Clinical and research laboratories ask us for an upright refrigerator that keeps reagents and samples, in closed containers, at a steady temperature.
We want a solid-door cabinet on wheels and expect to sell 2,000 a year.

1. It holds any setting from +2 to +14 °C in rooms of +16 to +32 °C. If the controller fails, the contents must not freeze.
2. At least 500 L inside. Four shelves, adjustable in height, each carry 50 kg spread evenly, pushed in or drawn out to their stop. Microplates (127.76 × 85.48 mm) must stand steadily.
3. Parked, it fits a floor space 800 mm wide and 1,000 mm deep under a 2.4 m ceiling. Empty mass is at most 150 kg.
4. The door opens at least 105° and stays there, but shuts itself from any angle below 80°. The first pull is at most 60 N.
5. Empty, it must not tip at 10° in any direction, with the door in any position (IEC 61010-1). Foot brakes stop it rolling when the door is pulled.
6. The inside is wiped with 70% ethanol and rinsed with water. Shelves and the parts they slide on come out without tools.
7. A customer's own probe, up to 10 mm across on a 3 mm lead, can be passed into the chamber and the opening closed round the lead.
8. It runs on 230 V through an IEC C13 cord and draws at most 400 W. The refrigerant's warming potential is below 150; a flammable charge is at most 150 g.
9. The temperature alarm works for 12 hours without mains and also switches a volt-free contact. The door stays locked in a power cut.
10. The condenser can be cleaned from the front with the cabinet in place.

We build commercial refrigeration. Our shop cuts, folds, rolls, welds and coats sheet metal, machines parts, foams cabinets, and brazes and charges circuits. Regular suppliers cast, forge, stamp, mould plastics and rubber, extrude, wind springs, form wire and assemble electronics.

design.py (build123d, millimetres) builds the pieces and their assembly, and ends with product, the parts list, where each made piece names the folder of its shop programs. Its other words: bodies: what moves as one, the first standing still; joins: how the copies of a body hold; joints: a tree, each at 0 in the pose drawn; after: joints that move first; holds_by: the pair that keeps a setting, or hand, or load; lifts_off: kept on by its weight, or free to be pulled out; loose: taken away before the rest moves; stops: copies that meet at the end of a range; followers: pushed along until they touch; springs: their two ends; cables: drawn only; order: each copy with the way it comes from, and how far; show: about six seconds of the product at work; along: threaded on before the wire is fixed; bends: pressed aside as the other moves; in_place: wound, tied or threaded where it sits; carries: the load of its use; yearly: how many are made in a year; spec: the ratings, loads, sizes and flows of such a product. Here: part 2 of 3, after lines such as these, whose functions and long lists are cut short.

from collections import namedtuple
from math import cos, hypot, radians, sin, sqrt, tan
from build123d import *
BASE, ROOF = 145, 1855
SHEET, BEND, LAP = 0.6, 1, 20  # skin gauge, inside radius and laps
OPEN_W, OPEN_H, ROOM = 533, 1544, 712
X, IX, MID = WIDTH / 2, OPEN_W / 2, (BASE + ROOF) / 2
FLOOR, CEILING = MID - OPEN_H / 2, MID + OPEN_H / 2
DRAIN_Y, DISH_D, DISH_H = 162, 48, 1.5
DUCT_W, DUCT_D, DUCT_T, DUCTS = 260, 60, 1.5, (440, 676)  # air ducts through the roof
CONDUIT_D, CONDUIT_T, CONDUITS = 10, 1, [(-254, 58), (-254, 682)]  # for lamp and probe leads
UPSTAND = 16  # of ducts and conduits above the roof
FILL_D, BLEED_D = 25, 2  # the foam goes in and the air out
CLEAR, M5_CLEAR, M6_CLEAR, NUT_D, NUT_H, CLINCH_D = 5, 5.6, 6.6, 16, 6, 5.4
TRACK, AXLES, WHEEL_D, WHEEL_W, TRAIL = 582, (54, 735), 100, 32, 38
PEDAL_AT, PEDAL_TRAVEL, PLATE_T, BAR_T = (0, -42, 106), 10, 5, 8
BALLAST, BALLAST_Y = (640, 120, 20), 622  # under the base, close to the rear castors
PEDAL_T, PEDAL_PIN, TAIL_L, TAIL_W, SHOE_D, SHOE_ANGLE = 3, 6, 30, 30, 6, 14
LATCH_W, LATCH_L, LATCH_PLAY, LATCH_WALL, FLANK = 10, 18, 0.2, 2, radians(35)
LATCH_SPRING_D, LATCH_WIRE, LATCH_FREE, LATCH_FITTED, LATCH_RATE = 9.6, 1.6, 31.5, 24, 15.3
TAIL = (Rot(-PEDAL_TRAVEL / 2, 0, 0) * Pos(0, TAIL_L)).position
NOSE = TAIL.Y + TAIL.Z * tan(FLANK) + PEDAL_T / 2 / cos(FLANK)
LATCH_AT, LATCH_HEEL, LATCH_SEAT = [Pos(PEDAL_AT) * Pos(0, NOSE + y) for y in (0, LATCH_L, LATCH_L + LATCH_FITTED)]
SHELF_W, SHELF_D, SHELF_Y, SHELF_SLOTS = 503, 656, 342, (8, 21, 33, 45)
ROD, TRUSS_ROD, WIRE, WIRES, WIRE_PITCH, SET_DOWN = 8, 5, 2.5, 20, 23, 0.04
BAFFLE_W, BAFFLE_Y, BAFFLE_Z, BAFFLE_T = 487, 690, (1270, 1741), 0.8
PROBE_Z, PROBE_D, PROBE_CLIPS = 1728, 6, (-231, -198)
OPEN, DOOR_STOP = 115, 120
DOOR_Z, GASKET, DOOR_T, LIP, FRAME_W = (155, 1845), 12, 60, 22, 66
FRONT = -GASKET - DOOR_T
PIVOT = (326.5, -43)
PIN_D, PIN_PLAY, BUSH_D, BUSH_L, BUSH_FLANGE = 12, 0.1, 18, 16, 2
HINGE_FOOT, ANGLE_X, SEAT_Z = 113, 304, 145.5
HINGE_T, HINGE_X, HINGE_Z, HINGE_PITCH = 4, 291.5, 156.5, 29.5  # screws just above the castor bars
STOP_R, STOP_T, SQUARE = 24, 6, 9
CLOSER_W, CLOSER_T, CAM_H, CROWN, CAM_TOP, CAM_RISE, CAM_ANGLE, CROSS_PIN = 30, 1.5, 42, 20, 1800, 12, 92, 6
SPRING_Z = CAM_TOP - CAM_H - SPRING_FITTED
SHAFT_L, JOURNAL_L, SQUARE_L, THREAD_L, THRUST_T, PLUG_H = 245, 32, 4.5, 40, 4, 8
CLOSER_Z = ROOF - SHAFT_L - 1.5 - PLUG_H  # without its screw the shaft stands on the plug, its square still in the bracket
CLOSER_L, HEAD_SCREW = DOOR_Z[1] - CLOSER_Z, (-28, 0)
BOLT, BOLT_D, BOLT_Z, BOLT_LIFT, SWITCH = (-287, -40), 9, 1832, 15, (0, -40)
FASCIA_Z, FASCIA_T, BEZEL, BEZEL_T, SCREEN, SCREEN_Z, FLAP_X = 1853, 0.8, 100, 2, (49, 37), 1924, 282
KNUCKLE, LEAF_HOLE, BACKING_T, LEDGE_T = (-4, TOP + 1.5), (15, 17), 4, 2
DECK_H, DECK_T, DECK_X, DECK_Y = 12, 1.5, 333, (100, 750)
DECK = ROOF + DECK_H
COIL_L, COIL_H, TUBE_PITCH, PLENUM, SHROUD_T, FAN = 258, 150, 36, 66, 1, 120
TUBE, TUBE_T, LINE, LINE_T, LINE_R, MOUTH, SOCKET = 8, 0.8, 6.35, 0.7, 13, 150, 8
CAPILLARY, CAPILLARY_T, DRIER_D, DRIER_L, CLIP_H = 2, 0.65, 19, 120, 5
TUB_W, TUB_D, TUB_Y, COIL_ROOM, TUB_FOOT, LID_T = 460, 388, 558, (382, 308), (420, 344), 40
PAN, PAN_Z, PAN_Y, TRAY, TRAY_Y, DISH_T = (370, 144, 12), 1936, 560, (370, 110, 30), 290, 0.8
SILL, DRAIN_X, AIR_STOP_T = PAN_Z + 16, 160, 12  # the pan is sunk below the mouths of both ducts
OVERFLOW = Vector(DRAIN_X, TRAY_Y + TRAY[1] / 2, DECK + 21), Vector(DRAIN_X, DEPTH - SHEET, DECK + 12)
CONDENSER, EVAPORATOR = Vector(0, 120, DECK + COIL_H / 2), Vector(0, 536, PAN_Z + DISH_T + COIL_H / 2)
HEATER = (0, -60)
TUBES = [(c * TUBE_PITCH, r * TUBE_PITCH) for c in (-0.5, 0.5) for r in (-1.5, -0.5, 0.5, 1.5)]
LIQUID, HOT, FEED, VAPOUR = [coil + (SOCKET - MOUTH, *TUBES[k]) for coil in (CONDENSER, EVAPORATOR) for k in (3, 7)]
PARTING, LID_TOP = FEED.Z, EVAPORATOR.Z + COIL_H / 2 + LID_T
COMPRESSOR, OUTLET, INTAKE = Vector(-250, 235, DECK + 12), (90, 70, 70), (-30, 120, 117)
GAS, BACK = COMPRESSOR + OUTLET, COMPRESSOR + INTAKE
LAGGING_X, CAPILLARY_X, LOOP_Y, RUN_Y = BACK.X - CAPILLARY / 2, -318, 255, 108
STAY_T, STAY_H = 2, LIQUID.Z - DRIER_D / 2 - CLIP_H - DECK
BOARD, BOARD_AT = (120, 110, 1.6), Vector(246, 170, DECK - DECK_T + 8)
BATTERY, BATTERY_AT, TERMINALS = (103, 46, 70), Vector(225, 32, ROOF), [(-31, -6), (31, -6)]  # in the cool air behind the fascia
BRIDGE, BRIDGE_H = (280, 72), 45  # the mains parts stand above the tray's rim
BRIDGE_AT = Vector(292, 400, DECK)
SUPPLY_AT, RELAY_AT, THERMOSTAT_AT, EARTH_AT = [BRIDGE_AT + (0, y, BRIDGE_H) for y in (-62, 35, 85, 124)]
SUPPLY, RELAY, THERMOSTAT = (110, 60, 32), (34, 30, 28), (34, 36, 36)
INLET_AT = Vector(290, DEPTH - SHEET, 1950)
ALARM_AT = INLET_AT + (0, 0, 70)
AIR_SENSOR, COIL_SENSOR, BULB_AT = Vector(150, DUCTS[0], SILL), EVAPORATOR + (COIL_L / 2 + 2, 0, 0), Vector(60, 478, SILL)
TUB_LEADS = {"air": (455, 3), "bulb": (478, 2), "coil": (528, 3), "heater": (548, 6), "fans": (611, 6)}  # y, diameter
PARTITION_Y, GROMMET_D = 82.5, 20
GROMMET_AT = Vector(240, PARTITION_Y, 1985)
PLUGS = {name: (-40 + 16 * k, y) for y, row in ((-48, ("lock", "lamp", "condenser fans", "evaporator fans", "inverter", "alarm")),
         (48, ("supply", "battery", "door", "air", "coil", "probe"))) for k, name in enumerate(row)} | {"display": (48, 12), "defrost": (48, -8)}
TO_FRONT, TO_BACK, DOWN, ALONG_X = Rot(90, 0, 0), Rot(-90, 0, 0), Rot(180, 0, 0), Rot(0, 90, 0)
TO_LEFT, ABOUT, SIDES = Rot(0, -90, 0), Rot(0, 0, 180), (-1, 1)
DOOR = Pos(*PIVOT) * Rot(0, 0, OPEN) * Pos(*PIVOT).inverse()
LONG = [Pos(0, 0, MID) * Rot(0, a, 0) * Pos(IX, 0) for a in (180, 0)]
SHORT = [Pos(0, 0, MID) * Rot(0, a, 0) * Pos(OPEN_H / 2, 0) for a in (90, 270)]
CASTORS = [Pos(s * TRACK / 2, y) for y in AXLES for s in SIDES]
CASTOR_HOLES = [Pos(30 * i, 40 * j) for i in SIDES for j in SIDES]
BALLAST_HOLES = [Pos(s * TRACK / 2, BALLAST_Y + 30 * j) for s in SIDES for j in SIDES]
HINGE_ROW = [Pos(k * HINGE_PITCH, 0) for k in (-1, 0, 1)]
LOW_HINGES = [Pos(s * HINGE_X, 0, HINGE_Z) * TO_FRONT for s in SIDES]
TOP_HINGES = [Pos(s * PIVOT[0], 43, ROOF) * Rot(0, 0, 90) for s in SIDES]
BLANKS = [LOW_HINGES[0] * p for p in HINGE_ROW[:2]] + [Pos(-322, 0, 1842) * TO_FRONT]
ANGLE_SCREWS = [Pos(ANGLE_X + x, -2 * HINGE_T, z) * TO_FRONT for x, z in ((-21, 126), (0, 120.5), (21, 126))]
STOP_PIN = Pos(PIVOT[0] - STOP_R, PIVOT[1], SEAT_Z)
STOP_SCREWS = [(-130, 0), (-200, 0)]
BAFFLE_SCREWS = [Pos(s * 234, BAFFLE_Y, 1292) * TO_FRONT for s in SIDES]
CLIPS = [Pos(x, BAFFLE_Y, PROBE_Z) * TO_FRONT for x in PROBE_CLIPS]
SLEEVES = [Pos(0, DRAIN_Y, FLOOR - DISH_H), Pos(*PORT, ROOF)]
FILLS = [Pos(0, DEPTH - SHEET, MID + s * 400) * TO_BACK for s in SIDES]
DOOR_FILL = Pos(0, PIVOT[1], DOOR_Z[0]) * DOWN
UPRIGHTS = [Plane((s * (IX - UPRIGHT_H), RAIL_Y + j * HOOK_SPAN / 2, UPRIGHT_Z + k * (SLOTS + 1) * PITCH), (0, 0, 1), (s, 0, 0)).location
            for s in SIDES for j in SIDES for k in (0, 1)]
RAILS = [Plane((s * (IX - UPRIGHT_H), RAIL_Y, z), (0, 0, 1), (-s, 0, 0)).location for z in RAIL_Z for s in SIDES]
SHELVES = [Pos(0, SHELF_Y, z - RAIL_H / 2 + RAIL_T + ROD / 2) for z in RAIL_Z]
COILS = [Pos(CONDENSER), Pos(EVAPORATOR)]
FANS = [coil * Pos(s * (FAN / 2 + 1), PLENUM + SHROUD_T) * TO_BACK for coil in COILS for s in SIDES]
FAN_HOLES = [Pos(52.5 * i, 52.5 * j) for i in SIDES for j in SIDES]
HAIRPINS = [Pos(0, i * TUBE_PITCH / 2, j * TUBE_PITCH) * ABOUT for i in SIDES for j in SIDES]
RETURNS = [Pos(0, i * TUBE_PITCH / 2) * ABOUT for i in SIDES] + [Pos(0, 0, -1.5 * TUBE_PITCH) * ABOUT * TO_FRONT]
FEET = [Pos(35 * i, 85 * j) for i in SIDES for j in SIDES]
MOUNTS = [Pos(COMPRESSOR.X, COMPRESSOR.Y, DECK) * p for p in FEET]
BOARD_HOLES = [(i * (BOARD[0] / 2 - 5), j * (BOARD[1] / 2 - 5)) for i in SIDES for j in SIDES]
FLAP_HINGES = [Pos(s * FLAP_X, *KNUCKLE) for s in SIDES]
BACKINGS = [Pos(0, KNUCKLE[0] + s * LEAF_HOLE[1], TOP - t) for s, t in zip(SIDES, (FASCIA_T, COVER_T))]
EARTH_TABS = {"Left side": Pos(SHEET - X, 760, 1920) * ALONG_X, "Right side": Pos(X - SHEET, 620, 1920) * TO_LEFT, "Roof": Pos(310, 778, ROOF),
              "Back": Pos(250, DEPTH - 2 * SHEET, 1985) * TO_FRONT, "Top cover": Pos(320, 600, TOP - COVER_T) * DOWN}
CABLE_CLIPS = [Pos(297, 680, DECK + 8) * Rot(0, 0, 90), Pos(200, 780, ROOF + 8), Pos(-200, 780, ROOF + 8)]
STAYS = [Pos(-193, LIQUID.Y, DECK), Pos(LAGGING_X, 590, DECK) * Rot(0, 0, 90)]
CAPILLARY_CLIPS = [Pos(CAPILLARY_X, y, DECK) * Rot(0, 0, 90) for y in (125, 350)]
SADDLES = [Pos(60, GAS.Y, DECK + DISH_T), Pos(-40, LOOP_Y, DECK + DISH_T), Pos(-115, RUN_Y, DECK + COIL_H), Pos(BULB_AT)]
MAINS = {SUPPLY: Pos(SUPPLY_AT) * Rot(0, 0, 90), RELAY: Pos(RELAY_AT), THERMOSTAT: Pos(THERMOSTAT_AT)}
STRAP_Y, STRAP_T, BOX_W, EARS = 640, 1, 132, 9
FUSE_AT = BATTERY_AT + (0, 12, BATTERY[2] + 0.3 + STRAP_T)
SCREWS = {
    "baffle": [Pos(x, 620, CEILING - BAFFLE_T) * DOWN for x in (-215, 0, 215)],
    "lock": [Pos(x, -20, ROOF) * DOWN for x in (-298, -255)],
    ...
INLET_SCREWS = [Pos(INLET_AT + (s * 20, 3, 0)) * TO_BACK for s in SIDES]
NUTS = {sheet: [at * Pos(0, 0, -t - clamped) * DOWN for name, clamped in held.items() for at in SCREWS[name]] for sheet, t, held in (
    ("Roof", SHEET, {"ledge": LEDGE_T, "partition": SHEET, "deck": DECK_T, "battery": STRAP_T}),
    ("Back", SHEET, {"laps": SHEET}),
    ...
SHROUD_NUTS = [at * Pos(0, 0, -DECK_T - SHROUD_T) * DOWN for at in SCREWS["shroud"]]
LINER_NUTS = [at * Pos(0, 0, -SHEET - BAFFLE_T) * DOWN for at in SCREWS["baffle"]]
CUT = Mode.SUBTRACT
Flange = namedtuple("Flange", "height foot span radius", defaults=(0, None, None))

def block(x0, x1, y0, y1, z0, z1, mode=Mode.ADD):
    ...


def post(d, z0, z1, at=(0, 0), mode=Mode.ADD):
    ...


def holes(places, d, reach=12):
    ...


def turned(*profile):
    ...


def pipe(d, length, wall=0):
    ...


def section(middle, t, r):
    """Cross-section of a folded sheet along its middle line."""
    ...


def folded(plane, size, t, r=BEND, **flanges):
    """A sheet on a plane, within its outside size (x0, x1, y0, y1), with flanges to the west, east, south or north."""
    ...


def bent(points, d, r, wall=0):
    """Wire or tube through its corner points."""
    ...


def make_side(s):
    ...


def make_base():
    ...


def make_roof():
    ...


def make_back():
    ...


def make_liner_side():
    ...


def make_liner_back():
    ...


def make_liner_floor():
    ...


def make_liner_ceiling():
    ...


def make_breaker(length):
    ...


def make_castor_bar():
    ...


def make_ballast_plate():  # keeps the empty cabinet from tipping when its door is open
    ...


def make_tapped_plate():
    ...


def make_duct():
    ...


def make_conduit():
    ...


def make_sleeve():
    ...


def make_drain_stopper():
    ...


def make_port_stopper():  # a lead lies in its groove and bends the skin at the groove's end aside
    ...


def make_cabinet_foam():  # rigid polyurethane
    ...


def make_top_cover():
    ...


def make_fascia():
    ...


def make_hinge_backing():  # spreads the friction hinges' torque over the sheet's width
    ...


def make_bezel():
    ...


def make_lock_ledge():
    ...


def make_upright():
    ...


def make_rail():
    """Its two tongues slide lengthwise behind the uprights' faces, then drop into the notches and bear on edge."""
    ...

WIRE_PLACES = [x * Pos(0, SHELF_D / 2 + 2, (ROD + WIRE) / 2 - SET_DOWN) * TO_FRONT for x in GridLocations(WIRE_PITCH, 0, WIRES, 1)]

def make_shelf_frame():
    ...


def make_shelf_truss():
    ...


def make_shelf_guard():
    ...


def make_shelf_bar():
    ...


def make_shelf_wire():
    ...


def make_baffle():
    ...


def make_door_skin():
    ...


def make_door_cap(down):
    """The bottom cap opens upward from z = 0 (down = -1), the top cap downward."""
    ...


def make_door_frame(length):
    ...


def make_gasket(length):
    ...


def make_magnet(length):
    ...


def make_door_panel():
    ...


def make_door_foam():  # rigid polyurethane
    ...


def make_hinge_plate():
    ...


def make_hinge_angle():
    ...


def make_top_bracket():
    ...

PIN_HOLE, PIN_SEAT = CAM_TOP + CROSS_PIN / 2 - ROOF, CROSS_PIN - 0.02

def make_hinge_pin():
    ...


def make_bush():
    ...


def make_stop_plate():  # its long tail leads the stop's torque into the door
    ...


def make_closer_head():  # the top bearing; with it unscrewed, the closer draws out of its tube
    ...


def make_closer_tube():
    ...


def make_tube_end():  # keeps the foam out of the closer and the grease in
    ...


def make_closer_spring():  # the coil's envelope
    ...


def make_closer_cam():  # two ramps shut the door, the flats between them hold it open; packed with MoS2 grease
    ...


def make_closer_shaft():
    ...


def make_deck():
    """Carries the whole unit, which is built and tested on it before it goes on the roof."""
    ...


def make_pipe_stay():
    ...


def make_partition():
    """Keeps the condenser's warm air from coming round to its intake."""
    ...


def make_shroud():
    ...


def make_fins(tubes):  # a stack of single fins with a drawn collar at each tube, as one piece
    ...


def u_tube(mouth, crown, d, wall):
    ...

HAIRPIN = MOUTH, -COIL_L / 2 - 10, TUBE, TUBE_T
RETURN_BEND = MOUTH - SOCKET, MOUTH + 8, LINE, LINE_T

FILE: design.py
LOOP_Z, RUN_Z = [DECK + z + CLIP_H + LINE / 2 for z in (DISH_T, COIL_H)]
DISCHARGE = [GAS - (SOCKET, 0, 0), (-135, GAS.Y, GAS.Z), (-135, GAS.Y, LOOP_Z), (135, GAS.Y, LOOP_Z), (135, LOOP_Y, LOOP_Z), (-80, LOOP_Y, LOOP_Z),
             (-80, LOOP_Y, RUN_Z), (-80, RUN_Y, RUN_Z), (-195, RUN_Y, RUN_Z), (-195, HOT.Y, HOT.Z), HOT], LINE, LINE_R, LINE_T
# The suction line first rises, so that no liquid runs off; the capillary is soldered along its loops, in counterflow
EXCHANGER = [(VAPOUR.Y, VAPOUR.Z), (VAPOUR.Y, 2108), (390, 2108), (390, 2038), (745, 2038), (745, BACK.Z)]
SUCTION = [VAPOUR, *[(BACK.X, *at) for at in EXCHANGER], BACK - (0, SOCKET, 0)], LINE, LINE_R, LINE_T
LAGGING = [(-TUB_W / 2 - 1, *EXCHANGER[0]), *[(LAGGING_X, *at) for at in (*EXCHANGER, (BACK.Y + 38, BACK.Z))]], DRIER_D, LINE_R, 5.25
BESIDE, LOW_RUN, RISER_Y = BACK.X - (LINE + CAPILLARY) / 2, DECK + CLIP_H + CAPILLARY / 2, BACK.Y + 20
CAPILLARY_RUN = [LIQUID - (DRIER_L - SOCKET, 0, 0),
                 *[(CAPILLARY_X, *at) for at in ((LIQUID.Y, LIQUID.Z), (LIQUID.Y, LOW_RUN), (RISER_Y, LOW_RUN), (RISER_Y, BACK.Z))],
                 *[(BESIDE, *at) for at in ((RISER_Y, BACK.Z), *EXCHANGER[::-1], (FEED.Y, FEED.Z))], FEED], CAPILLARY, LINE_R, CAPILLARY_T
DRAIN_TUBE = [(DRAIN_X, *at) for at in ((PAN_Y, PAN_Z + DISH_T), (PAN_Y, 1910), (320, 1903), (320, DECK + 3))], TUBE, 12, TUBE_T
REDUCER = LINE, 2 * SOCKET, (LINE - CAPILLARY - 0.1) / 2


def make_hairpin():
    return u_tube(*HAIRPIN)


def make_return_bend():
    return u_tube(*RETURN_BEND)


def make_discharge_line():
    return bent(*DISCHARGE)


def make_suction_line():
    return bent(*SUCTION)


def make_drain_tube():
    return bent(*DRAIN_TUBE)


def make_reducer():
    return pipe(*REDUCER)


def make_capillary():
    return bent(*CAPILLARY_RUN)


def dish_form(length, width, height, inset=0):
    with BuildPart() as p:
        with BuildSketch(Plane.XY.offset(inset)):
            RectangleRounded(length - 2 * inset, width - 2 * inset, 16 - inset)
        extrude(amount=height - inset)
        fillet(p.edges().group_by(Axis.Z)[0], 4 - inset)
    return p.part


def dish(size, outlet, d):
    with BuildPart() as p:
        add(dish_form(*size))
        add(dish_form(*size, DISH_T), mode=CUT)
        holes([outlet], d)
    return p.part


TRAY_OUTLET, PAN_OUTLET = (Pos(OVERFLOW[0] - (0, TRAY_Y, DECK)) * TO_BACK, CONDUIT_D + 0.2), (Pos(DRAIN_X, 0), TUBE + 0.1)


def make_tray():
    return dish(TRAY, *TRAY_OUTLET)


def make_overflow_pipe():
    return pipe(CONDUIT_D, round((OVERFLOW[1] - OVERFLOW[0]).length) + 9, CONDUIT_T)


def make_drip_pan():
    """Lies under coil, bends, shroud and fans."""
    return dish(PAN, *PAN_OUTLET)


AIR_STOP = [(COIL_L / 2 + 2, 3), (PAN[0] / 2 - 2, 3), (PAN[0] / 2 - 2, SILL - PAN_Z), (COIL_ROOM[0] / 2, SILL - PAN_Z),
            (COIL_ROOM[0] / 2, DISH_T + COIL_H), (COIL_L / 2 + 2, DISH_T + COIL_H)]


def make_air_stop():
    """Shuts the way round the evaporator's shroud; water passes under it."""
    with BuildPart() as p:
        with BuildSketch():
            Polygon(*AIR_STOP, align=None)
        extrude(amount=AIR_STOP_T)
    return p.part


def housing(way, height, depth):
    """Half of the evaporator's foam housing, from its parting face."""
    face = Plane((0, TUB_Y, PARTING), (1, 0, 0), (0, 0, way))
    with BuildPart() as p:
        with BuildSketch(face):
            RectangleRounded(TUB_W, TUB_D, 20)
        extrude(amount=height, taper=1)
        with BuildSketch(face):
            RectangleRounded(*COIL_ROOM, 6)
        extrude(amount=depth, taper=1, mode=CUT)
        for x, y, d in ((-1, FEED.Y, CAPILLARY), (-1, VAPOUR.Y, LINE), *[(1, *at) for at in TUB_LEADS.values()]):  # lines and leads
            holes([Pos(x * TUB_W / 2, y, PARTING) * ALONG_X], d, 45)
    return p.part


def make_tub():
    with BuildPart() as p:
        add(housing(-1, PARTING - DECK, PARTING - SILL))
        with BuildSketch(Plane.XY.offset(DECK)), Locations((0, TUB_Y)):  # its foot passes the deck and seals on the roof
            RectangleRounded(*TUB_FOOT, 10)
        extrude(amount=-DECK_H, taper=1)
        with BuildSketch(Plane.XY.offset(SILL)), Locations((0, PAN_Y)):
            RectangleRounded(PAN[0] + 2, PAN[1] + 2, 17)
        extrude(amount=PAN_Z - SILL, taper=1, mode=CUT)
        with BuildSketch(Plane.XY.offset(ROOF)), Locations(*[(0, y) for y in DUCTS]):
            RectangleRounded(DUCT_W + 5, DUCT_D + 5, 6)
        extrude(amount=SILL - ROOF, taper=1, mode=CUT)
        with BuildSketch(Plane.XY.offset(ROOF)), Locations((DRAIN_X, TUB_Y)):  # drain and overflow pass beside the ducts, outside the cold
            Rectangle(TUBE + 6, TUB_D + 20)
        extrude(amount=61, taper=1, mode=CUT)
        holes([(DRAIN_X, PAN_Y, PAN_Z)], TUBE, 25)
    return p.part


def make_tub_lid():
    return housing(1, LID_TOP - PARTING, LID_TOP - LID_T - PARTING)


def saddle(span, width, height, **lips):
    """A strap over a room of this size, with a screw hole in each foot."""
    leg, half = Flange(-height - STRAP_T, foot=16), span / 2 + STRAP_T
    with BuildPart() as p:
        add(folded(Plane.XY.offset(height), (-half, half, -width / 2, width / 2), STRAP_T, west=leg, east=leg, **lips))
        holes([(s * (half + EARS), 0) for s in SIDES], M5_CLEAR)
    return p.part


def make_tub_strap():
    return saddle(TUB_W, 40, LID_TOP - DECK)


def make_board_cover():
    return saddle(BOX_W, BOARD[1] + 10, 45)


def make_battery_strap():
    with BuildPart() as p:
        add(saddle(BATTERY[0] + 1, BATTERY[1] + 3, BATTERY[2] + 0.3, south=Flange(-10), north=Flange(-10)))
        with BuildSketch(Plane.XY.offset(BATTERY[2])), Locations(*TERMINALS):  # windows, 6 clear of the terminals
            RectangleRounded(26, 19, 3)
        extrude(amount=3, mode=CUT)
    return p.part


def make_mains_bridge():
    with BuildPart() as p:
        add(Pos(BRIDGE_AT) * Rot(0, 0, 90) * saddle(*BRIDGE, BRIDGE_H - STRAP_T, south=Flange(-10), north=Flange(-10)))
        holes([*SCREWS["mains"], Pos(EARTH_AT)], CLEAR)
    return p.part


def make_board():
    with BuildPart() as p:
        with BuildSketch():
            Rectangle(*BOARD[:2])
        extrude(amount=BOARD[2])
        holes(BOARD_HOLES, 3.2)
    return p.part


# Bought parts
def make_screw(d, length, head, height, crown=0.6):
    with BuildPart() as p:
        add(turned((0, -length), (d / 2, -length), (d / 2, 0), (head / 2, 0), (head / 2, 0.4 * height), (crown * head / 2, height), (0, height)))
        with BuildSketch(Plane.XY.offset(height)):
            RegularPolygon(0.36 * d, 6)
        extrude(amount=-height / 2, mode=CUT)
    return p.part


def make_countersunk_screw():
    with BuildPart() as p:
        add(turned((0, -12), (2.5, -12), (2.5, -3.1), (5.6, 0), (0, 0)))
        with BuildSketch():
            RegularPolygon(1.7, 6)
        extrude(amount=-2, mode=CUT)
    return p.part


def make_hexagon(d, across, height, length=0):
    """A nut, or with a length a bolt."""
    with BuildPart() as p:
        with BuildSketch():
            RegularPolygon(across / 2, 6, major_radius=False)
        extrude(amount=height)
        post(d, 0, -length or height, mode=Mode.ADD if length else CUT)
    return p.part


def make_lock_nut(d, across, height):
    return make_hexagon(d, across, height) + pipe(0.9 * across, height + 0.3 * d, (0.9 * across - d) / 2)


def castor_legs(y, top):
    """Fork legs and axle, for a wheel at y."""
    z = WHEEL_D / 2
    with BuildPart() as p:
        with BuildSketch(Plane.YZ.offset(24), Plane.YZ.offset(-27)):
            Polygon((-26, top), (y - 14, z + 8), (y - 10, z - 16), (y + 12, z - 16), (26, top - 16), (26, top), align=None)
        extrude(amount=3)
        with Locations(Pos(0, y, z) * ALONG_X):
            Cylinder(5, 66)
            with Locations((0, 0, 27), (0, 0, -32)):
                add(make_hexagon(8, 15, 5))
    return p.part


def make_castor_plate(swivel):
    with BuildPart() as p:
        block(-40, 40, -50, 50, BASE - 4, BASE)
        fillet(p.edges().filter_by(Axis.Z), 8)
        holes([Pos(0, 0, BASE) * h for h in CASTOR_HOLES], 9)
        post(62, 132, BASE) if swivel else add(castor_legs(0, BASE - 4))
    return p.part


def make_castor_fork():
    bore = (LATCH_W + LATCH_PLAY) / 2
    half, mouth, seat = bore + LATCH_WALL, TAIL_L + LATCH_WALL, NOSE + LATCH_L + LATCH_FITTED
    with BuildPart() as p:
        post(76, 112, 132)
        fillet(p.edges().filter_by(GeomType.CIRCLE), 2)
        add(castor_legs(-TRAIL, 114))
        with Locations((-27, 0), (24, 0)):
            block(0, 3, -48, -20, 100, 112)
        holes([Pos(PEDAL_AT) * ALONG_X], PEDAL_PIN + 0.1, 27)
        with Locations(PEDAL_AT):  # the latch's housing, and the lip that stops the released pedal
            block(-half, half, mouth, seat + LATCH_WALL, -half, half)
            block(-bore, bore, mouth, seat, -bore, bore, CUT)
            block(-half, half, TAIL_L - LATCH_WALL, mouth, -half, TAIL.Z - PEDAL_T / 2)
    return p.part


def make_castor_pedal():
    released = Pos(PEDAL_AT) * Rot(-PEDAL_TRAVEL, 0, 0) * Pos(PEDAL_AT).inverse()
    on_tread = Pos(0, -TRAIL, WHEEL_D / 2) * Rot(SHOE_ANGLE, 0, 0) * Pos(0, 0, (WHEEL_D + SHOE_D) / 2)
    with BuildPart() as p:
        with BuildSketch(Plane.YZ):
            add(section([PEDAL_AT[1:], (-70, 104), (-92, 88), (-112, 88)], PEDAL_T, 4))
        extrude(amount=23, both=True)
        with Locations(Pos(0, -81, 96) * Rot(36, 0, 0)):  # pressed rib
            Box(22, 14, 3.5, align=(Align.CENTER, Align.CENTER, Align.MIN))
        with Locations(Pos(PEDAL_AT) * ALONG_X):
            Cylinder(PEDAL_PIN / 2, 54)
        with BuildSketch(Plane.YZ), Locations(PEDAL_AT[1:]):  # tail with a hardened tip
            SlotCenterPoint((TAIL.Y / 2, TAIL.Z / 2), (TAIL.Y, TAIL.Z), PEDAL_T)
        extrude(amount=TAIL_W / 2, both=True)
        with Locations(released * on_tread * ALONG_X):  # brake shoe
            Cylinder(SHOE_D / 2, WHEEL_W)
    return p.part


def make_latch_bolt():  # hardened and greased: one flank holds the pedal up, the other presses its shoe on the tread
    half = LATCH_W / 2
    with BuildPart() as p:
        with BuildSketch(Plane.YZ) as s:
            Polygon((0, 0), (half * tan(FLANK), -half), (LATCH_L, -half), (LATCH_L, half), (half * tan(FLANK), half), align=None)
            fillet(s.vertices().sort_by(Axis.X)[0], 1)
        extrude(amount=half, both=True)
    return p.part


def make_latch_spring():  # the coil's envelope
    return pipe(LATCH_SPRING_D, LATCH_FITTED, LATCH_WIRE)


def make_wheel():
    with BuildPart() as p:
        Cylinder(WHEEL_D / 2, WHEEL_W)
        fillet(p.edges().filter_by(GeomType.CIRCLE), 8)
        Cylinder(14, 47)
        holes([(0, 0)], 10.1, WHEEL_W)
    return p.part


def make_hinge_leaf(s):
    """The friction hinge's fixed leaf (s = 1) has the pin, the outer knuckles and the stop."""
    with BuildPart() as p:
        block(-24, 24, *sorted((s * 4, s * 25)), -1.5, 0.5)
        for x0, x1 in ((-24, -10), (10, 24)) if s > 0 else ((-10, 10),):
            block(x0, x1, *sorted((0, s * 5)), -1.5, 0.5)
            with Locations(ALONG_X):
                post(7, x0, x1)
            if s > 0:
                block(x0, x1, 0.5, 3, 0, 4.5)
        with Locations(ALONG_X):
            post(4, -10, 10, mode=Mode.ADD if s > 0 else CUT)
        holes([(i * LEAF_HOLE[0], s * LEAF_HOLE[1]) for i in SIDES], CLEAR)
    return p.part


def make_compressor():
    with BuildPart() as p:
        with BuildSketch(Plane.XY.offset(22)):
            RectangleRounded(150, 180, 70)
        extrude(amount=140)
        fillet(p.edges().filter_by(Plane.XY), 40)
        block(-30, 30, -50, 50, 0, 24)
        block(-50, 50, -100, 100, 0, 3)
        block(-20, 20, 80, 130, 25, 90)  # inverter
        holes(FEET, 16, 4)
        with Locations(Plane(OUTLET, z_dir=(-1, 0, 0)), Plane(INTAKE, z_dir=(0, -1, 0))):  # copper stubs
            post(TUBE, 0, 65)
            post(LINE + 0.1, 0, 2 * SOCKET, mode=CUT)
        with Locations(Pos(0, -80, 90) * TO_FRONT):  # charging stub, pinched and brazed shut
            post(TUBE, 0, 35)
    return p.part


def make_mount():
    return turned((3, 0), (13, 0), (13, 12), (8, 12), (8, 15), (10, 15), (9, 19), (3, 19))


def make_drier():
    r, mouth = LINE / 2, CAPILLARY / 2 + 0.05
    return turned((r - LINE_T, 0), (r, 0), (r, 30), (DRIER_D / 2, 38), (DRIER_D / 2, 100), (2.2, 108), (2.2, DRIER_L),
                  (mouth, DRIER_L), (mouth, 106), (r - LINE_T, 100))


def make_fan_frame():
    with BuildPart() as p:
        block(-FAN / 2, FAN / 2, -FAN / 2, FAN / 2, 0, 25)
        post(FAN - 4, 0, 25, mode=CUT)
        with GridLocations(10, 0, 11, 1):  # finger guard
            block(-1, 1, -FAN / 2, FAN / 2, 23, 25)
        post(42, 20, 25)
        holes(FAN_HOLES, 4.5, 25)
    return p.part


def make_fan_rotor():
    with BuildPart() as p:
        post(42, 3, 20)
        with Locations((0, 0, 11)), PolarLocations(36, 7):
            Box(38, 22, 1.2, rotation=(35, 0, 0))
    return p.part


def make_box(length, width, height):
    with BuildPart() as p:
        block(-length / 2, length / 2, -width / 2, width / 2, 0, height)
    return p.part


def make_eared(length, width, height):
    with BuildPart() as p:
        add(make_box(length, width, height))
        add(make_box(length + 28, 20, 2))
        holes([(s * (length / 2 + 7), 0) for s in SIDES], CLEAR)
    return p.part


def make_battery():
    with BuildPart() as p:
        add(make_box(*BATTERY))
        with Locations(*[(*at, BATTERY[2]) for at in TERMINALS]):  # tabs 4.8 in insulated receptacles
            add(make_box(14, 7, 6))
    return p.part


def make_heater():
    r, cheek = TUBE / 2 - 0.05, COIL_L / 2 + 2
    return turned((0, -cheek - 5), (r, -cheek - 5), (r, cheek), (6, cheek), (6, cheek + 29), (0, cheek + 29))


def make_lagging():
    with BuildPart() as p:
        add(bent(*LAGGING))
        block(BESIDE - 1.5, BESIDE + 1.5, VAPOUR.Y - 20, VAPOUR.Y + 2, VAPOUR.Z - 5, VAPOUR.Z + LINE_R, CUT)  # slit for the capillary
    return p.part


def make_pipe_clip(d, grip=0):
    """A rubber block that holds a pipe along x; with a grip, it is pushed into sheet of that thickness."""
    with BuildPart() as p:
        add(make_box(12, d + 6, CLIP_H + d))
        holes([Pos(0, 0, CLIP_H + d / 2) * ALONG_X], d)
        block(-6, 6, -0.4 * d, 0.4 * d, CLIP_H + d / 2, CLIP_H + d, CUT)
        if grip:
            add(split_stem(4.8, 6.2, grip))
    return p.part


def make_inlet():  # IEC 60320 C14: pins 4 x 2, 14 apart, earth 4 off and longer
    with BuildPart() as p:
        block(-25, 25, -18, 18, 0, 3)
        block(-13.5, 13.5, -15.5, 15.5, -28, 0)
        block(-12.2, 12.2, -12, 4.5, -14, 3, CUT)
        for x, y, tip in ((-7, -2, -2), (7, -2, -2), (0, -6, 1)):
            block(x - 1, x + 1, y - 2, y + 2, -14, tip)
        holes([(-20, 0), (20, 0)], CLEAR)
    return p.part


def make_alarm_socket():
    return turned((0, -15), (6, -15), (6, 0), (8, 0), (8, 3), (4, 3), (4, -6), (0, -6))


def make_display():
    with BuildPart() as p:
        block(-40, 40, -32, 32, -FASCIA_T - 12, -FASCIA_T)
        block(-SCREEN[0] / 2, SCREEN[0] / 2, -SCREEN[1] / 2, SCREEN[1] / 2, -FASCIA_T, BEZEL_T)
    return p.part


def make_lock():
    with BuildPart() as p:
        block(-306, -245, -54, -10, ROOF + LEDGE_T, ROOF + 65)
        holes([(*BOLT, ROOF)], BOLT_D + 0.2, 20 + BOLT_LIFT)
        holes(SCREWS["lock"], 4)
    return p.part


def make_lock_bolt():
    r = BOLT_D / 2
    return turned((0, 0), (r - 1.5, 0), (r, 2), (r, ROOF + 20 - BOLT_Z), (0, ROOF + 20 - BOLT_Z))


def make_door_switch():
    return turned((0, -9), (3, -9), (3, 0), (6, 0), (6, 2), (3, 2), (3, 14), (0, 14))


def make_probe():
    x, y = CONDUITS[1]
    return bent([(-178, y, PROBE_Z), (x, y, PROBE_Z), (x, y, CEILING - 3)], PROBE_D, 9)


def split_stem(d, barb, grip):
    """Springs through its hole and catches behind it."""
    with BuildPart() as p:
        add(turned((0, 0), (d / 2, 0), (d / 2, -grip), (barb / 2, -grip), (d / 2 - 0.5, -grip - 3), (0, -grip - 3)))
        block(-barb, barb, -1, 1, -grip - 3, 0, CUT)
    return p.part


def make_probe_clip():
    with BuildPart() as p:
        post(18, 0, 14)
        fillet(p.edges().sort_by(Axis.Z)[-1], 2.5)
        add(split_stem(4.8, 6.2, BAFFLE_T))
        holes([Pos(0, 0, BAFFLE_Y - CONDUITS[1][1]) * ALONG_X], PROBE_D)
    return p.part


def make_weld_bush():
    length = ROOM - BAFFLE_Y - BAFFLE_T
    return turned((3, 0), (8, 0), (8, 1), (5, 1), (5, length), (3, length))


def make_blank(*stem):
    return turned((0, 0), (4.5, 0), (3.5, 1.2), (2, 1.6), (0, 1.6)) + split_stem(*stem)


def make_weld_nut():
    return turned((2, 0), (NUT_D / 2, 0), (NUT_D / 2, 1), (3, 1), (3, NUT_H), (2, NUT_H))


def make_clinch_nut():
    return turned((2, -0.9), (CLINCH_D / 2, -0.9), (CLINCH_D / 2, 0), (3.95, 0), (3.95, 2), (2, 2))


def make_grommet():
    r = GROMMET_D / 2
    return turned((r - 2, 2), (r + 2, 2), (r + 2, 0), (r, 0), (r, -SHEET), (r + 2, -SHEET), (r + 2, -SHEET - 2), (r - 2, -SHEET - 2))


def make_earth_tab():
    with BuildPart() as p:
        block(-0.4, 20, -6, 6, 0, 0.8)
        block(-0.4, 0.4, -3.15, 3.15, 0, 10)
    return p.part


def make_cable_clip():
    with BuildPart() as p:
        block(-10, 10, -10, 10, -8, -6)
        block(-5, 5, -5, 5, -6, 5)
        holes([ALONG_X], 7)
    return p.part


if __name__ == "__main__":
    HERE, HINGE_LINE = Location(), DOOR * Pos(*PIVOT)
    upright, rail, wire, bar, truss = make_upright(), make_rail(), make_shelf_wire(), make_shelf_bar(), make_shelf_truss()
    hairpin, return_bend, wheel = make_hairpin(), make_return_bend(), make_wheel()
    sheet_screw, weld_nut, castor_bolt = make_screw(4, 8, 8, 3.1), make_weld_nut(), make_hexagon(8, 13, 5.3, 16)
    assembly = Compound(children=[
        HERE * make_cabinet_foam(),  # Cabinet foam-1
        HERE * make_side(-1),  # Left side-1
        HERE * make_side(1),  # Right side-1
        HERE * make_base(),  # Base-1
        HERE * make_roof(),  # Roof-1
        HERE * make_back(),  # Back-1
        *[at * make_liner_side() for at in LONG],  # Liner side
        HERE * make_liner_back(),  # Liner back-1
        HERE * make_liner_floor(),  # Liner floor-1
        HERE * make_liner_ceiling(),  # Liner ceiling-1
        *[at * make_breaker(OPEN_H) for at in LONG],  # Long breaker strip
        *[at * make_breaker(OPEN_W) for at in SHORT],  # Short breaker strip
        *[Pos(s * TRACK / 2, 0, BASE + SHEET) * make_castor_bar() for s in SIDES],  # Castor bar
        *[at * make_tapped_plate() for at in LOW_HINGES + TOP_HINGES],  # Tapped plate
        *[Pos(0, y, CEILING + SHEET) * make_duct() for y in DUCTS],  # Duct
        *[Pos(*at, CEILING - 2) * make_conduit() for at in CONDUITS],  # Conduit
        *[at * make_sleeve() for at in SLEEVES],  # Port sleeve
        SLEEVES[0] * Pos(0, 0, DISH_H) * make_drain_stopper(),  # Drain stopper-1
        SLEEVES[1] * Pos(0, 0, DISH_H) * make_port_stopper(),  # Port stopper-1
        *[at * pipe(FILL_D + 11, 0.4) for at in (*FILLS, DOOR * DOOR_FILL)],  # Fill hole cover
        *[Pos(*at, ROOF + UPSTAND - 10) * pipe(CONDUIT_D - 2 * CONDUIT_T + 0.8, 10, 2.9) for at in CONDUITS],  # Lead bung
        *[at * make_blank(4, 5.8, SHEET + PLATE_T) for at in BLANKS[:2]],  # Blanking cap
        BLANKS[2] * make_blank(5.2, 6.6, SHEET),  # Short blanking cap-1
        HERE * make_top_cover(),  # Top cover-1
        HERE * make_fascia(),  # Fascia-1
        Pos(0, FRONT, SCREEN_Z) * TO_FRONT * make_bezel(),  # Bezel-1
        Pos(0, FRONT, SCREEN_Z) * TO_FRONT * make_display(),  # Display-1
        *[at * make_hinge_backing() for at in BACKINGS],  # Hinge backing
        *[at * make_hinge_leaf(1) for at in FLAP_HINGES],  # Fascia hinge
        *[at * make_hinge_leaf(-1) for at in FLAP_HINGES],  # Fascia hinge wing
        HERE * make_lock_ledge(),  # Lock ledge-1
        HERE * make_lock(),  # Lock-1
        Pos(*BOLT, BOLT_Z) * make_lock_bolt(),  # Lock bolt-1
        Pos(*SWITCH, ROOF + LEDGE_T) * make_door_switch(),  # Door switch-1
        *[at * make_castor_plate(True) for at in CASTORS[:2]],  # Castor plate
        *[at * make_castor_fork() for at in CASTORS[:2]],  # Castor fork
        *[at * make_castor_pedal() for at in CASTORS[:2]],  # Castor pedal
        *[at * LATCH_AT * make_latch_bolt() for at in CASTORS[:2]],  # Latch bolt
        *[at * LATCH_HEEL * TO_BACK * make_latch_spring() for at in CASTORS[:2]],  # Latch spring
        *[at * Pos(0, -TRAIL, WHEEL_D / 2) * ALONG_X * wheel for at in CASTORS[:2]],  # Front wheel
        *[at * make_castor_plate(False) for at in CASTORS[2:]],  # Fixed castor
        *[at * Pos(0, 0, WHEEL_D / 2) * ALONG_X * wheel for at in CASTORS[2:]],  # Rear wheel
        *[at * h * Pos(0, 0, BASE - 4) * DOWN * castor_bolt for at in CASTORS for h in CASTOR_HOLES],  # Castor bolt
        HERE * make_ballast_plate(),  # Ballast plate-1
        *[h * Pos(0, 0, BASE - BALLAST[2]) * DOWN * make_hexagon(8, 13, 5.3, 30) for h in BALLAST_HOLES],  # Ballast bolt
        *[at * upright for at in UPRIGHTS],  # Upright
        *[at * rail for at in RAILS],  # Rail
        *[at * make_shelf_frame() for at in SHELVES],  # Shelf frame
        *[at * Pos((ROD - SHELF_W) / 2, s * SHELF_D / 6) * ALONG_X * bar for at in SHELVES for s in SIDES],  # Shelf bar
        *[at * Pos(0, s * SHELF_D / 2) * truss for at in SHELVES for s in SIDES],  # Shelf truss
        *[at * Pos(0, SHELF_D / 2) * make_shelf_guard() for at in SHELVES],  # Shelf guard
        *[at * place * wire for at in SHELVES for place in WIRE_PLACES],  # Shelf wire
        HERE * make_baffle(),  # Baffle-1
        *[at * Pos(0, 0, BAFFLE_Y - ROOM) * make_weld_bush() for at in BAFFLE_SCREWS],  # Weld bush
        *[at * make_screw(6, 12, 12, 4.6) for at in BAFFLE_SCREWS],  # Baffle screw
        HERE * make_probe(),  # Product probe-1
        *[at * make_probe_clip() for at in CLIPS],  # Probe clip
        Pos(-IX, 15, MID) * ALONG_X * make_box(1400, 10, 3),  # Lamp-1
        *[DOOR * at * make_gasket(OPEN_H) for at in LONG],  # Long gasket
        *[DOOR * at * make_gasket(OPEN_W) for at in SHORT],  # Short gasket
        HINGE_LINE * Pos(0, 0, DOOR_Z[0] - STOP_T) * make_bush(),  # Bush-1
        HINGE_LINE * Pos(0, 0, DOOR_Z[1]) * make_closer_head(),  # Closer head-1
        HINGE_LINE * Pos(*HEAD_SCREW, DOOR_Z[1] + BUSH_FLANGE) * make_screw(4.2, 16, 8, 3.5),  # Closer screw-1
        DOOR * make_door_foam(),  # Door foam-1
        DOOR * make_door_skin(),  # Door skin-1
        DOOR * Pos(0, 0, DOOR_Z[0]) * make_door_cap(-1),  # Bottom cap-1
        DOOR * Pos(0, 0, DOOR_Z[1]) * make_door_cap(1),  # Top cap-1
        DOOR * make_door_panel(),  # Door panel-1
        *[DOOR * at * make_door_frame(OPEN_H) for at in LONG],  # Long door frame
        *[DOOR * at * make_door_frame(OPEN_W) for at in SHORT],  # Short door frame
        *[DOOR * at * make_magnet(OPEN_H) for at in LONG],  # Long magnet
        *[DOOR * at * make_magnet(OPEN_W) for at in SHORT],  # Short magnet
        DOOR * Pos(*SWITCH, DOOR_Z[1] - 3) * pipe(10, 3),  # Switch magnet-1
        HINGE_LINE * Pos(0, 0, DOOR_Z[0] - STOP_T) * make_stop_plate(),  # Stop plate-1
        *[HINGE_LINE * Pos(*at, DOOR_Z[0] - STOP_T) * DOWN * make_screw(4.2, 16, 8, 3.5) for at in STOP_SCREWS],  # Stop plate screw
        HINGE_LINE * Pos(0, 0, CLOSER_Z) * make_closer_tube(),  # Closer tube-1
        HINGE_LINE * Pos(0, 0, CLOSER_Z) * make_tube_end(),  # Tube end-1
        Pos(*PIVOT, SPRING_Z - THRUST_T) * pipe(26, THRUST_T, 6.95),  # Thrust race-1
        Pos(*PIVOT, SPRING_Z - THRUST_T) * DOWN * make_lock_nut(PIN_D, 18, 10.8),  # Closer nut-1
        Pos(*PIVOT, SPRING_Z) * make_closer_spring(),  # Closer spring-1
        HINGE_LINE * Pos(0, 0, CAM_TOP) * make_closer_cam(),  # Closer cam-1
        Pos(*PIVOT, ROOF) * make_closer_shaft(),  # Closer shaft-1
        Pos(*PIVOT, ROOF + PIN_HOLE) * ALONG_X * Pos(0, 0, -12) * pipe(CROSS_PIN + 0.012, 24),  # Cross pin-1
        HERE * make_top_bracket(),  # Top bracket-1
        *[TOP_HINGES[1] * h * Pos(0, 0, PLATE_T) * make_screw(5, 12, 8.5, 5, 1) for h in HINGE_ROW],  # Bracket screw
        Pos(*PIVOT, ROOF + PLATE_T) * pipe(15, 1.2, 4.85),  # Shaft washer-1
        Pos(*PIVOT, ROOF + PLATE_T + 1.2) * make_screw(5, 12, 8.5, 5, 1),  # Shaft screw-1
        HERE * make_hinge_plate(),  # Hinge plate-1
        *[LOW_HINGES[1] * h * Pos(0, 0, HINGE_T) * make_countersunk_screw() for h in HINGE_ROW],  # Hinge plate screw
        HERE * make_hinge_angle(),  # Hinge angle-1

        *[at * make_screw(6, 16, 10.5, 3.3, 0.5) for at in ANGLE_SCREWS],  # Angle screw
        STOP_PIN * pipe(12, 1.6, 2.8),  # Stop washer-1
        STOP_PIN * Pos(0, 0, 1.6) * make_screw(6, 16, 10, 6, 1),  # Stop screw-1
        *[at * Pos(0, 0, -2 * HINGE_T) * DOWN * make_lock_nut(6, 10, 5.2) for at in ANGLE_SCREWS],  # Angle nut
        STOP_PIN * Pos(0, 0, -HINGE_T) * DOWN * make_lock_nut(6, 10, 5.2),  # Stop nut-1
        Pos(*PIVOT, SEAT_Z) * make_hinge_pin(),  # Hinge pin-1
        Pos(*PIVOT, SEAT_Z - HINGE_T) * DOWN * make_lock_nut(8, 13, 6.8),  # Hinge nut-1
        HERE * make_deck(),  # Deck-1
        HERE * make_partition(),  # Air partition-1
        Pos(GROMMET_AT) * TO_FRONT * make_grommet(),  # Grommet-1
        Pos(COMPRESSOR) * make_compressor(),  # Compressor-1
        *[at * make_mount() for at in MOUNTS],  # Rubber mount
        *[at * Pos(0, 0, -DECK_T) * pipe(6, 30) for at in MOUNTS],  # Mount stud
        *[at * Pos(0, 0, 19) * pipe(18, 1.6, 5.8) for at in MOUNTS],  # Mount washer
        *[at * Pos(0, 0, 20.6) * make_lock_nut(6, 10, 5.2) for at in MOUNTS],  # Mount nut
        *[at * make_shroud() for at in COILS],  # Shroud
        COILS[0] * Plane.YZ.offset(-COIL_L / 2).location * make_fins(TUBES),  # Condenser fins-1
        COILS[1] * Plane.YZ.offset(-COIL_L / 2).location * make_fins([*TUBES, HEATER]),  # Evaporator fins-1
        COILS[1] * Pos(0, *HEATER) * ALONG_X * make_heater(),  # Defrost heater-1
        COILS[1] * Pos(-COIL_L / 2 - 2, *HEATER) * TO_LEFT * pipe(15.3, 1.3, 3.72),  # Heater clip-1
        *[at * make_clinch_nut() for at in SHROUD_NUTS],  # Shroud nut
        *[coil * at * hairpin for coil in COILS for at in HAIRPINS],  # Hairpin tube
        *[coil * at * return_bend for coil in COILS for at in RETURNS],  # Return bend
        *[at * make_fan_frame() for at in FANS],  # Fan
        *[at * make_fan_rotor() for at in FANS],  # Fan rotor
        *[at * h * Pos(0, 0, 25) * make_screw(4, 30, 8, 3.1) for at in FANS for h in FAN_HOLES],  # Fan screw
        *[at * h * Pos(0, 0, -SHROUD_T) * DOWN * make_clinch_nut() for at in FANS for h in FAN_HOLES],  # Fan nut
        HERE * make_discharge_line(),  # Discharge line-1
        HERE * make_suction_line(),  # Suction line-1
        HERE * make_lagging(),  # Suction lagging-1
        *[at * make_pipe_stay() for at in STAYS],  # Pipe stay
        *[at * Pos(0, 0, STAY_H) * make_pipe_clip(DRIER_D, STAY_T) for at in STAYS],  # Stay clip
        *[at * make_pipe_clip(CAPILLARY, DECK_T) for at in CAPILLARY_CLIPS],  # Capillary clip
        *[at * make_pipe_clip(LINE) for at in SADDLES],  # Saddle clip
        Pos(LIQUID) * TO_LEFT * make_drier(),  # Drier-1
        HERE * make_capillary(),  # Capillary-1
        Pos(FEED) * TO_LEFT * make_reducer(),  # Reducer-1
        HERE * make_tub(),  # Evaporator tub-1
        HERE * make_tub_lid(),  # Evaporator hood-1
        Pos(0, STRAP_Y, DECK) * make_tub_strap(),  # Tub strap-1
        Pos(0, PAN_Y, PAN_Z) * make_drip_pan(),  # Drip pan-1
        HERE * make_drain_tube(),  # Drain tube-1
        Plane(OVERFLOW[0], z_dir=OVERFLOW[1] - OVERFLOW[0]).offset(-5).location * make_overflow_pipe(),  # Overflow pipe-1
        *[Pos(0, EVAPORATOR.Y + PLENUM - 10, PAN_Z) * turn * TO_FRONT * Pos(0, 0, -AIR_STOP_T / 2) * make_air_stop() for turn in (HERE, ABOUT)],  # Air stop
        Pos(0, TRAY_Y, DECK) * make_tray(),  # Evaporation tray-1
        Pos(BOARD_AT) * make_board(),  # Control board-1
        *[Pos(BOARD_AT + (*at, -8)) * pipe(4.2, 8, 0.6) for at in BOARD_HOLES],  # Standoff
        *[Pos(BOARD_AT + (*at, BOARD[2])) * make_screw(3, 6, 5.6, 2.4) for at in BOARD_HOLES],  # Board screw
        Pos(BOARD_AT.X, BOARD_AT.Y, DECK) * make_board_cover(),  # Board cover-1
        Pos(BATTERY_AT) * make_battery(),  # Battery-1
        Pos(FUSE_AT) * make_box(30, 12, 10),  # Battery fuse-1
        Pos(BATTERY_AT) * make_battery_strap(),  # Battery strap-1
        HERE * make_mains_bridge(),  # Mains bridge-1
        MAINS[SUPPLY] * make_eared(*SUPPLY),  # Power supply-1
        MAINS[RELAY] * make_eared(*RELAY),  # Defrost relay-1
        MAINS[THERMOSTAT] * make_eared(*THERMOSTAT),  # Safety thermostat-1
        Pos(BULB_AT + (-35, 0, CLIP_H + LINE / 2)) * ALONG_X * pipe(LINE, 70),  # Thermostat phial-1
        Pos(INLET_AT) * TO_BACK * make_inlet(),  # Mains inlet-1
        *[at * make_screw(4, 10, 8, 3.1) for at in INLET_SCREWS],  # Inlet screw
        *[at * Pos(0, 0, -3 - SHEET) * DOWN * make_lock_nut(4, 7, 3.8) for at in INLET_SCREWS],  # Inlet nut
        Pos(ALARM_AT) * TO_BACK * make_alarm_socket(),  # Alarm socket-1
        Pos(ALARM_AT - (0, SHEET, 0)) * TO_FRONT * make_hexagon(12, 18, 6),  # Socket nut-1
        Pos(EARTH_AT - (0, 0, STRAP_T)) * pipe(5, 12),  # Earth stud-1
        Pos(EARTH_AT) * pipe(10, 0.8, 2.35),  # Earth lug-1
        Pos(EARTH_AT + (0, 0, 0.8)) * make_lock_nut(5, 8, 4.7),  # Earth nut-1
        *[at * make_earth_tab() for at in EARTH_TABS.values()],  # Earth tab
        *[at * make_cable_clip() for at in CABLE_CLIPS],  # Cable clip
        *[at * make_box(20, 8, 6) for at in (Pos(AIR_SENSOR), Pos(COIL_SENSOR) * ALONG_X)],  # Sensor
        *[at * sheet_screw for places in SCREWS.values() for at in places],  # Sheet screw
        *[at * weld_nut for places in NUTS.values() for at in places],  # Weld nut
        *[at * weld_nut for at in LINER_NUTS],  # Liner nut
    ])


def copies(piece, count, first=1):
    return [f"{piece}-{k}" for k in range(first, first + count)]


def share(piece, places, name):
    before = list(places)[:list(places).index(name)]
    return copies(piece, len(places[name]), 1 + sum(len(places[n]) for n in before))


def screws(name):
    return share("Sheet screw", SCREWS, name)


def nuts(sheet):
    return share("Weld nut", NUTS, sheet)


def tab(sheet):
    return f"Earth tab-{list(EARTH_TABS).index(sheet) + 1}"


def made(material, finish, *names, **more):
    return {n: {"folder": n.lower().replace(" ", "_"), "material": material, "finish": finish, **more} for n in names}


def bought(name, finish, grams=None, **more):
    return {"bought": name, "finish": finish, **({"grams": grams} if grams else {}), **more}


def m4_thread(length, at=Vector()):
    return {"male": False, "d": 4, "pitch": 0.7, "from": at, "to": at + (0, 0, length)}


def joined(how, these, those):
    return [[a, b, how] for a in listed(these) for b in listed(those)]


def listed(names):
    return [names] if isinstance(names, str) else list(names)


def put(names, way=None, travel=60):
    return {"put": listed(names), **({"from": way, "travel": travel} if way else {})}


def steer(names, *path):
    return {"put": listed(names), "path": path}


def group(name, *steps):
    return {"group": name, "steps": list(steps)}


def lead(*points, d=4, end="frame", finish="black rubber"):
    """A cable that runs through these points."""
    at = [Vector(p) for p in points]
    ways = [(at[min(k + 1, len(at) - 1)] - at[max(k - 1, 0)]).normalized() for k in range(len(at))]
    return {"d": d, "finish": finish, "through": [[end if p is at[-1] else "frame", p, way] for p, way in zip(at, ways)]}


def plug(name):
    """A lead's way from its socket on the board to the open end of the cover."""
    x, y = PLUGS[name]
    out = 1 if y > 20 else -1
    return [BOARD_AT + p for p in ((x, y, BOARD[2]), (x, y + 3 * out, 20), (x, 64 * out, 32), (x, 66 * out, 75))]


UP, BELOW, AHEAD, BEHIND, LEFT, RIGHT = (0, 0, 1), (0, 0, -1), (0, -1, 0), (0, 1, 0), (-1, 0, 0), (1, 0, 0)
ALONG, INSIDE = Vector(cos(radians(OPEN)), sin(radians(OPEN))), Vector(-sin(radians(OPEN)), cos(radians(OPEN)))
GRIP = (DOOR * Pos(6 - X, FRONT + LIP, 1200)).position
WHITE, STAINLESS = "#f4f4f4 paint", "stainless steel 304"
SWIVEL = ("swivel castor 100 mm, 250 kg, with total brake, plate 100 x 80; latch bolt on a compression spring, "
          f"preload {LATCH_RATE * (LATCH_FREE - LATCH_FITTED):.0f} N, rate {LATCH_RATE} N/mm, free length {LATCH_FREE} mm")
FIXED = "fixed castor 100 mm, 250 kg, plate 100 x 80"
FAN_UNIT, HINGE_UNIT = "axial fan 120 x 25 with guard, 12 V 3 W", "torque hinge 48 x 50, 4 N m"
LOCK_UNIT = "bistable electric bolt lock, one coil to shut and one to open, pulses of 12 V 4 W, stroke 15"
LINER = [*copies("Liner side", 2), "Liner back-1", "Liner floor-1", "Liner ceiling-1"]
BREAKERS, FRAMES, GASKETS, MAGNETS = [copies(f"Long {n}", 2) + copies(f"Short {n}", 2) for n in ("breaker strip", "door frame", "gasket", "magnet")]
FOAMED_IN = [*copies("Castor bar", 2), *copies("Tapped plate", 4), *copies("Duct", 2), *copies("Conduit", 2), *copies("Port sleeve", 2)]
GRIDS = [(f"Shelf frame-{k + 1}", copies("Shelf bar", 2, 2 * k + 1), copies("Shelf truss", 2, 2 * k + 1), f"Shelf guard-{k + 1}",
          copies("Shelf wire", WIRES, WIRES * k + 1)) for k in range(len(SHELVES))]
PACKS = [(f"{name} fins-1", f"Shroud-{k + 1}", copies("Hairpin tube", 4, 4 * k + 1), copies("Return bend", 3, 3 * k + 1))
         for k, name in enumerate(("Condenser", "Evaporator"))]
INTO_TUB = {name: [(x, y, PARTING) for x in (262, 245, 215, 188, 178)] for name, (y, _) in TUB_LEADS.items()}
HEATER_WAY = FilletPolyline(*[RELAY_AT + (-8, 5, z) for z in (RELAY[2], PARTING - RELAY_AT.Z)],
                            *[(x, TUB_LEADS["heater"][0], PARTING) for x in (RELAY_AT.X - 8, 170)],
                            *[EVAPORATOR + (x, *HEATER) for x in (185, 160)], radius=20)
OVERHEAD = (275, 330, 2040)
FORWARD = [[GROMMET_AT + (at.position.X, y, at.position.Y) for y in (14, 6, -6, -14)] for at in PolarLocations(4.5, 5)]
CLIPPED = [[(at * Pos(x, 0)).position for x in (25, 10, -10, -25)] for at in CABLE_CLIPS]
DOWN_CONDUIT = [[(*at, z) for z in (ROOF + 55, ROOF + 30, ROOF - 15, CEILING - 3)] for at in CONDUITS]
TO_EARTH = [EARTH_AT + (0, 60, 15), EARTH_AT + (0, 25, 10), EARTH_AT + (0, 5, 1)]
BOND_WAYS = {"Left side": [(-240, 772, 1920), (200, 772, 1920), (265, 740, 1920)]}

product = {
    "name": "Upright laboratory refrigerator, solid door, 600 L",
    "yearly": 2000,
    "pieces": {
        **made("steel DC01", WHITE, "Left side", "Right side", "Base", "Roof", "Top cover", "Fascia", "Door skin"),
        **made("galvanised steel DX51D", "zinc steel", "Back", "Lock ledge", "Deck", "Air partition", "Tub strap", "Board cover", "Battery strap",
               "Mains bridge", "Pipe stay"),
        **made(STAINLESS, "stainless steel", "Liner side", "Liner back", "Liner floor", "Liner ceiling", "Upright", "Rail", "Baffle",
               "Door panel", "Drip pan", "Evaporation tray", "Hinge pin"),
        **made("mild steel S235", "zinc steel", "Castor bar", "Ballast plate", "Tapped plate", "Closer tube", "Top bracket"),
        **made("mild steel S235", WHITE, "Hinge backing"),
        **made("structural steel S355", "zinc steel", "Stop plate", "Hinge plate", "Hinge angle"),
        **made("structural steel S355", "#c4c6c8 paint", "Shelf frame", "Shelf bar", "Shelf truss", "Shelf guard",
               "Shelf wire"),
        **made("foam", "#e8dca8 foam", "Cabinet foam", "Door foam"),  # rigid polyurethane of 40 kg/m3
        **made("foam", "dark grey foam", "Evaporator tub", "Evaporator hood"),  # expanded polypropylene of 45 kg/m3
        **made("foam", "dark grey foam", "Air stop"),  # closed-cell polyethylene
        **made("PVC", "#eeeeee plastic", "Long breaker strip", "Short breaker strip", "Long door frame", "Short door frame", "Duct", "Conduit",
               "Overflow pipe"),
        **made("TPE", "#e2e2e2 plastic", "Long gasket", "Short gasket"),
        **made("TPE", "black rubber", "Drain stopper", "Port stopper"),
        **made("ABS", "#eeeeee plastic", "Bottom cap", "Top cap"),
        **made("ABS", "#9a9c9e plastic", "Port sleeve"),
        **made("ABS", "black plastic", "Bezel"),
        **made("acetal (POM)", "black plastic", "Bush", "Closer head"),
        **made("alloy steel 42CrMo4", "blackened steel", "Closer cam"),
        **made("alloy steel 42CrMo4", "blackened steel", "Closer shaft", threads=[
            {"male": True, "d": PIN_D, "pitch": 1.75, "from": [0, 0, -SHAFT_L], "to": [0, 0, THREAD_L - SHAFT_L]},
            {"male": False, "d": 5, "pitch": 0.8, "from": [0, 0, SQUARE_L], "to": [0, 0, SQUARE_L - 12.5]}]),
        **made("spring steel", "blackened steel", "Closer spring"),
        **made("aluminium 5052-H32", "aluminium", "Shroud"),
        **made("aluminium 1050-H14", "aluminium", "Condenser fins", "Evaporator fins"),
        **made("copper", "copper", "Hairpin tube", "Return bend", "Discharge line", "Suction line", "Capillary", "Reducer", "Drain tube"),
        **made("FR4", "green plastic", "Control board"),
        "Compressor": bought("hermetic R290 compressor 5 cm3 with inverter and overload cut-out, 230 V 250 W", "black paint", 7000, material="steel"),
        "Rubber mount": bought("compressor grommet 26 x 19", "black rubber", material="rubber EPDM"),
        "Drier": bought("filter drier 19 x 120", "copper", 45, material="copper"),
        "Fan": bought(FAN_UNIT, "black plastic", 110),
        "Fan rotor": bought(FAN_UNIT, "black plastic", 50),
        "Display": bought("2.4 inch touch display module with logger, USB and LAN, 12 V 1 W", "#30343a plastic", 70),
        "Lamp": bought("sealed LED strip 1400 x 10, 12 V 6 W", "white plastic", 60),
        "Lock": bought(LOCK_UNIT, "black plastic", 150, threads=[m4_thread(10, at.position + (0, 0, LEDGE_T)) for at in SCREWS["lock"]]),
        "Lock bolt": bought(LOCK_UNIT, "blackened steel", 20),
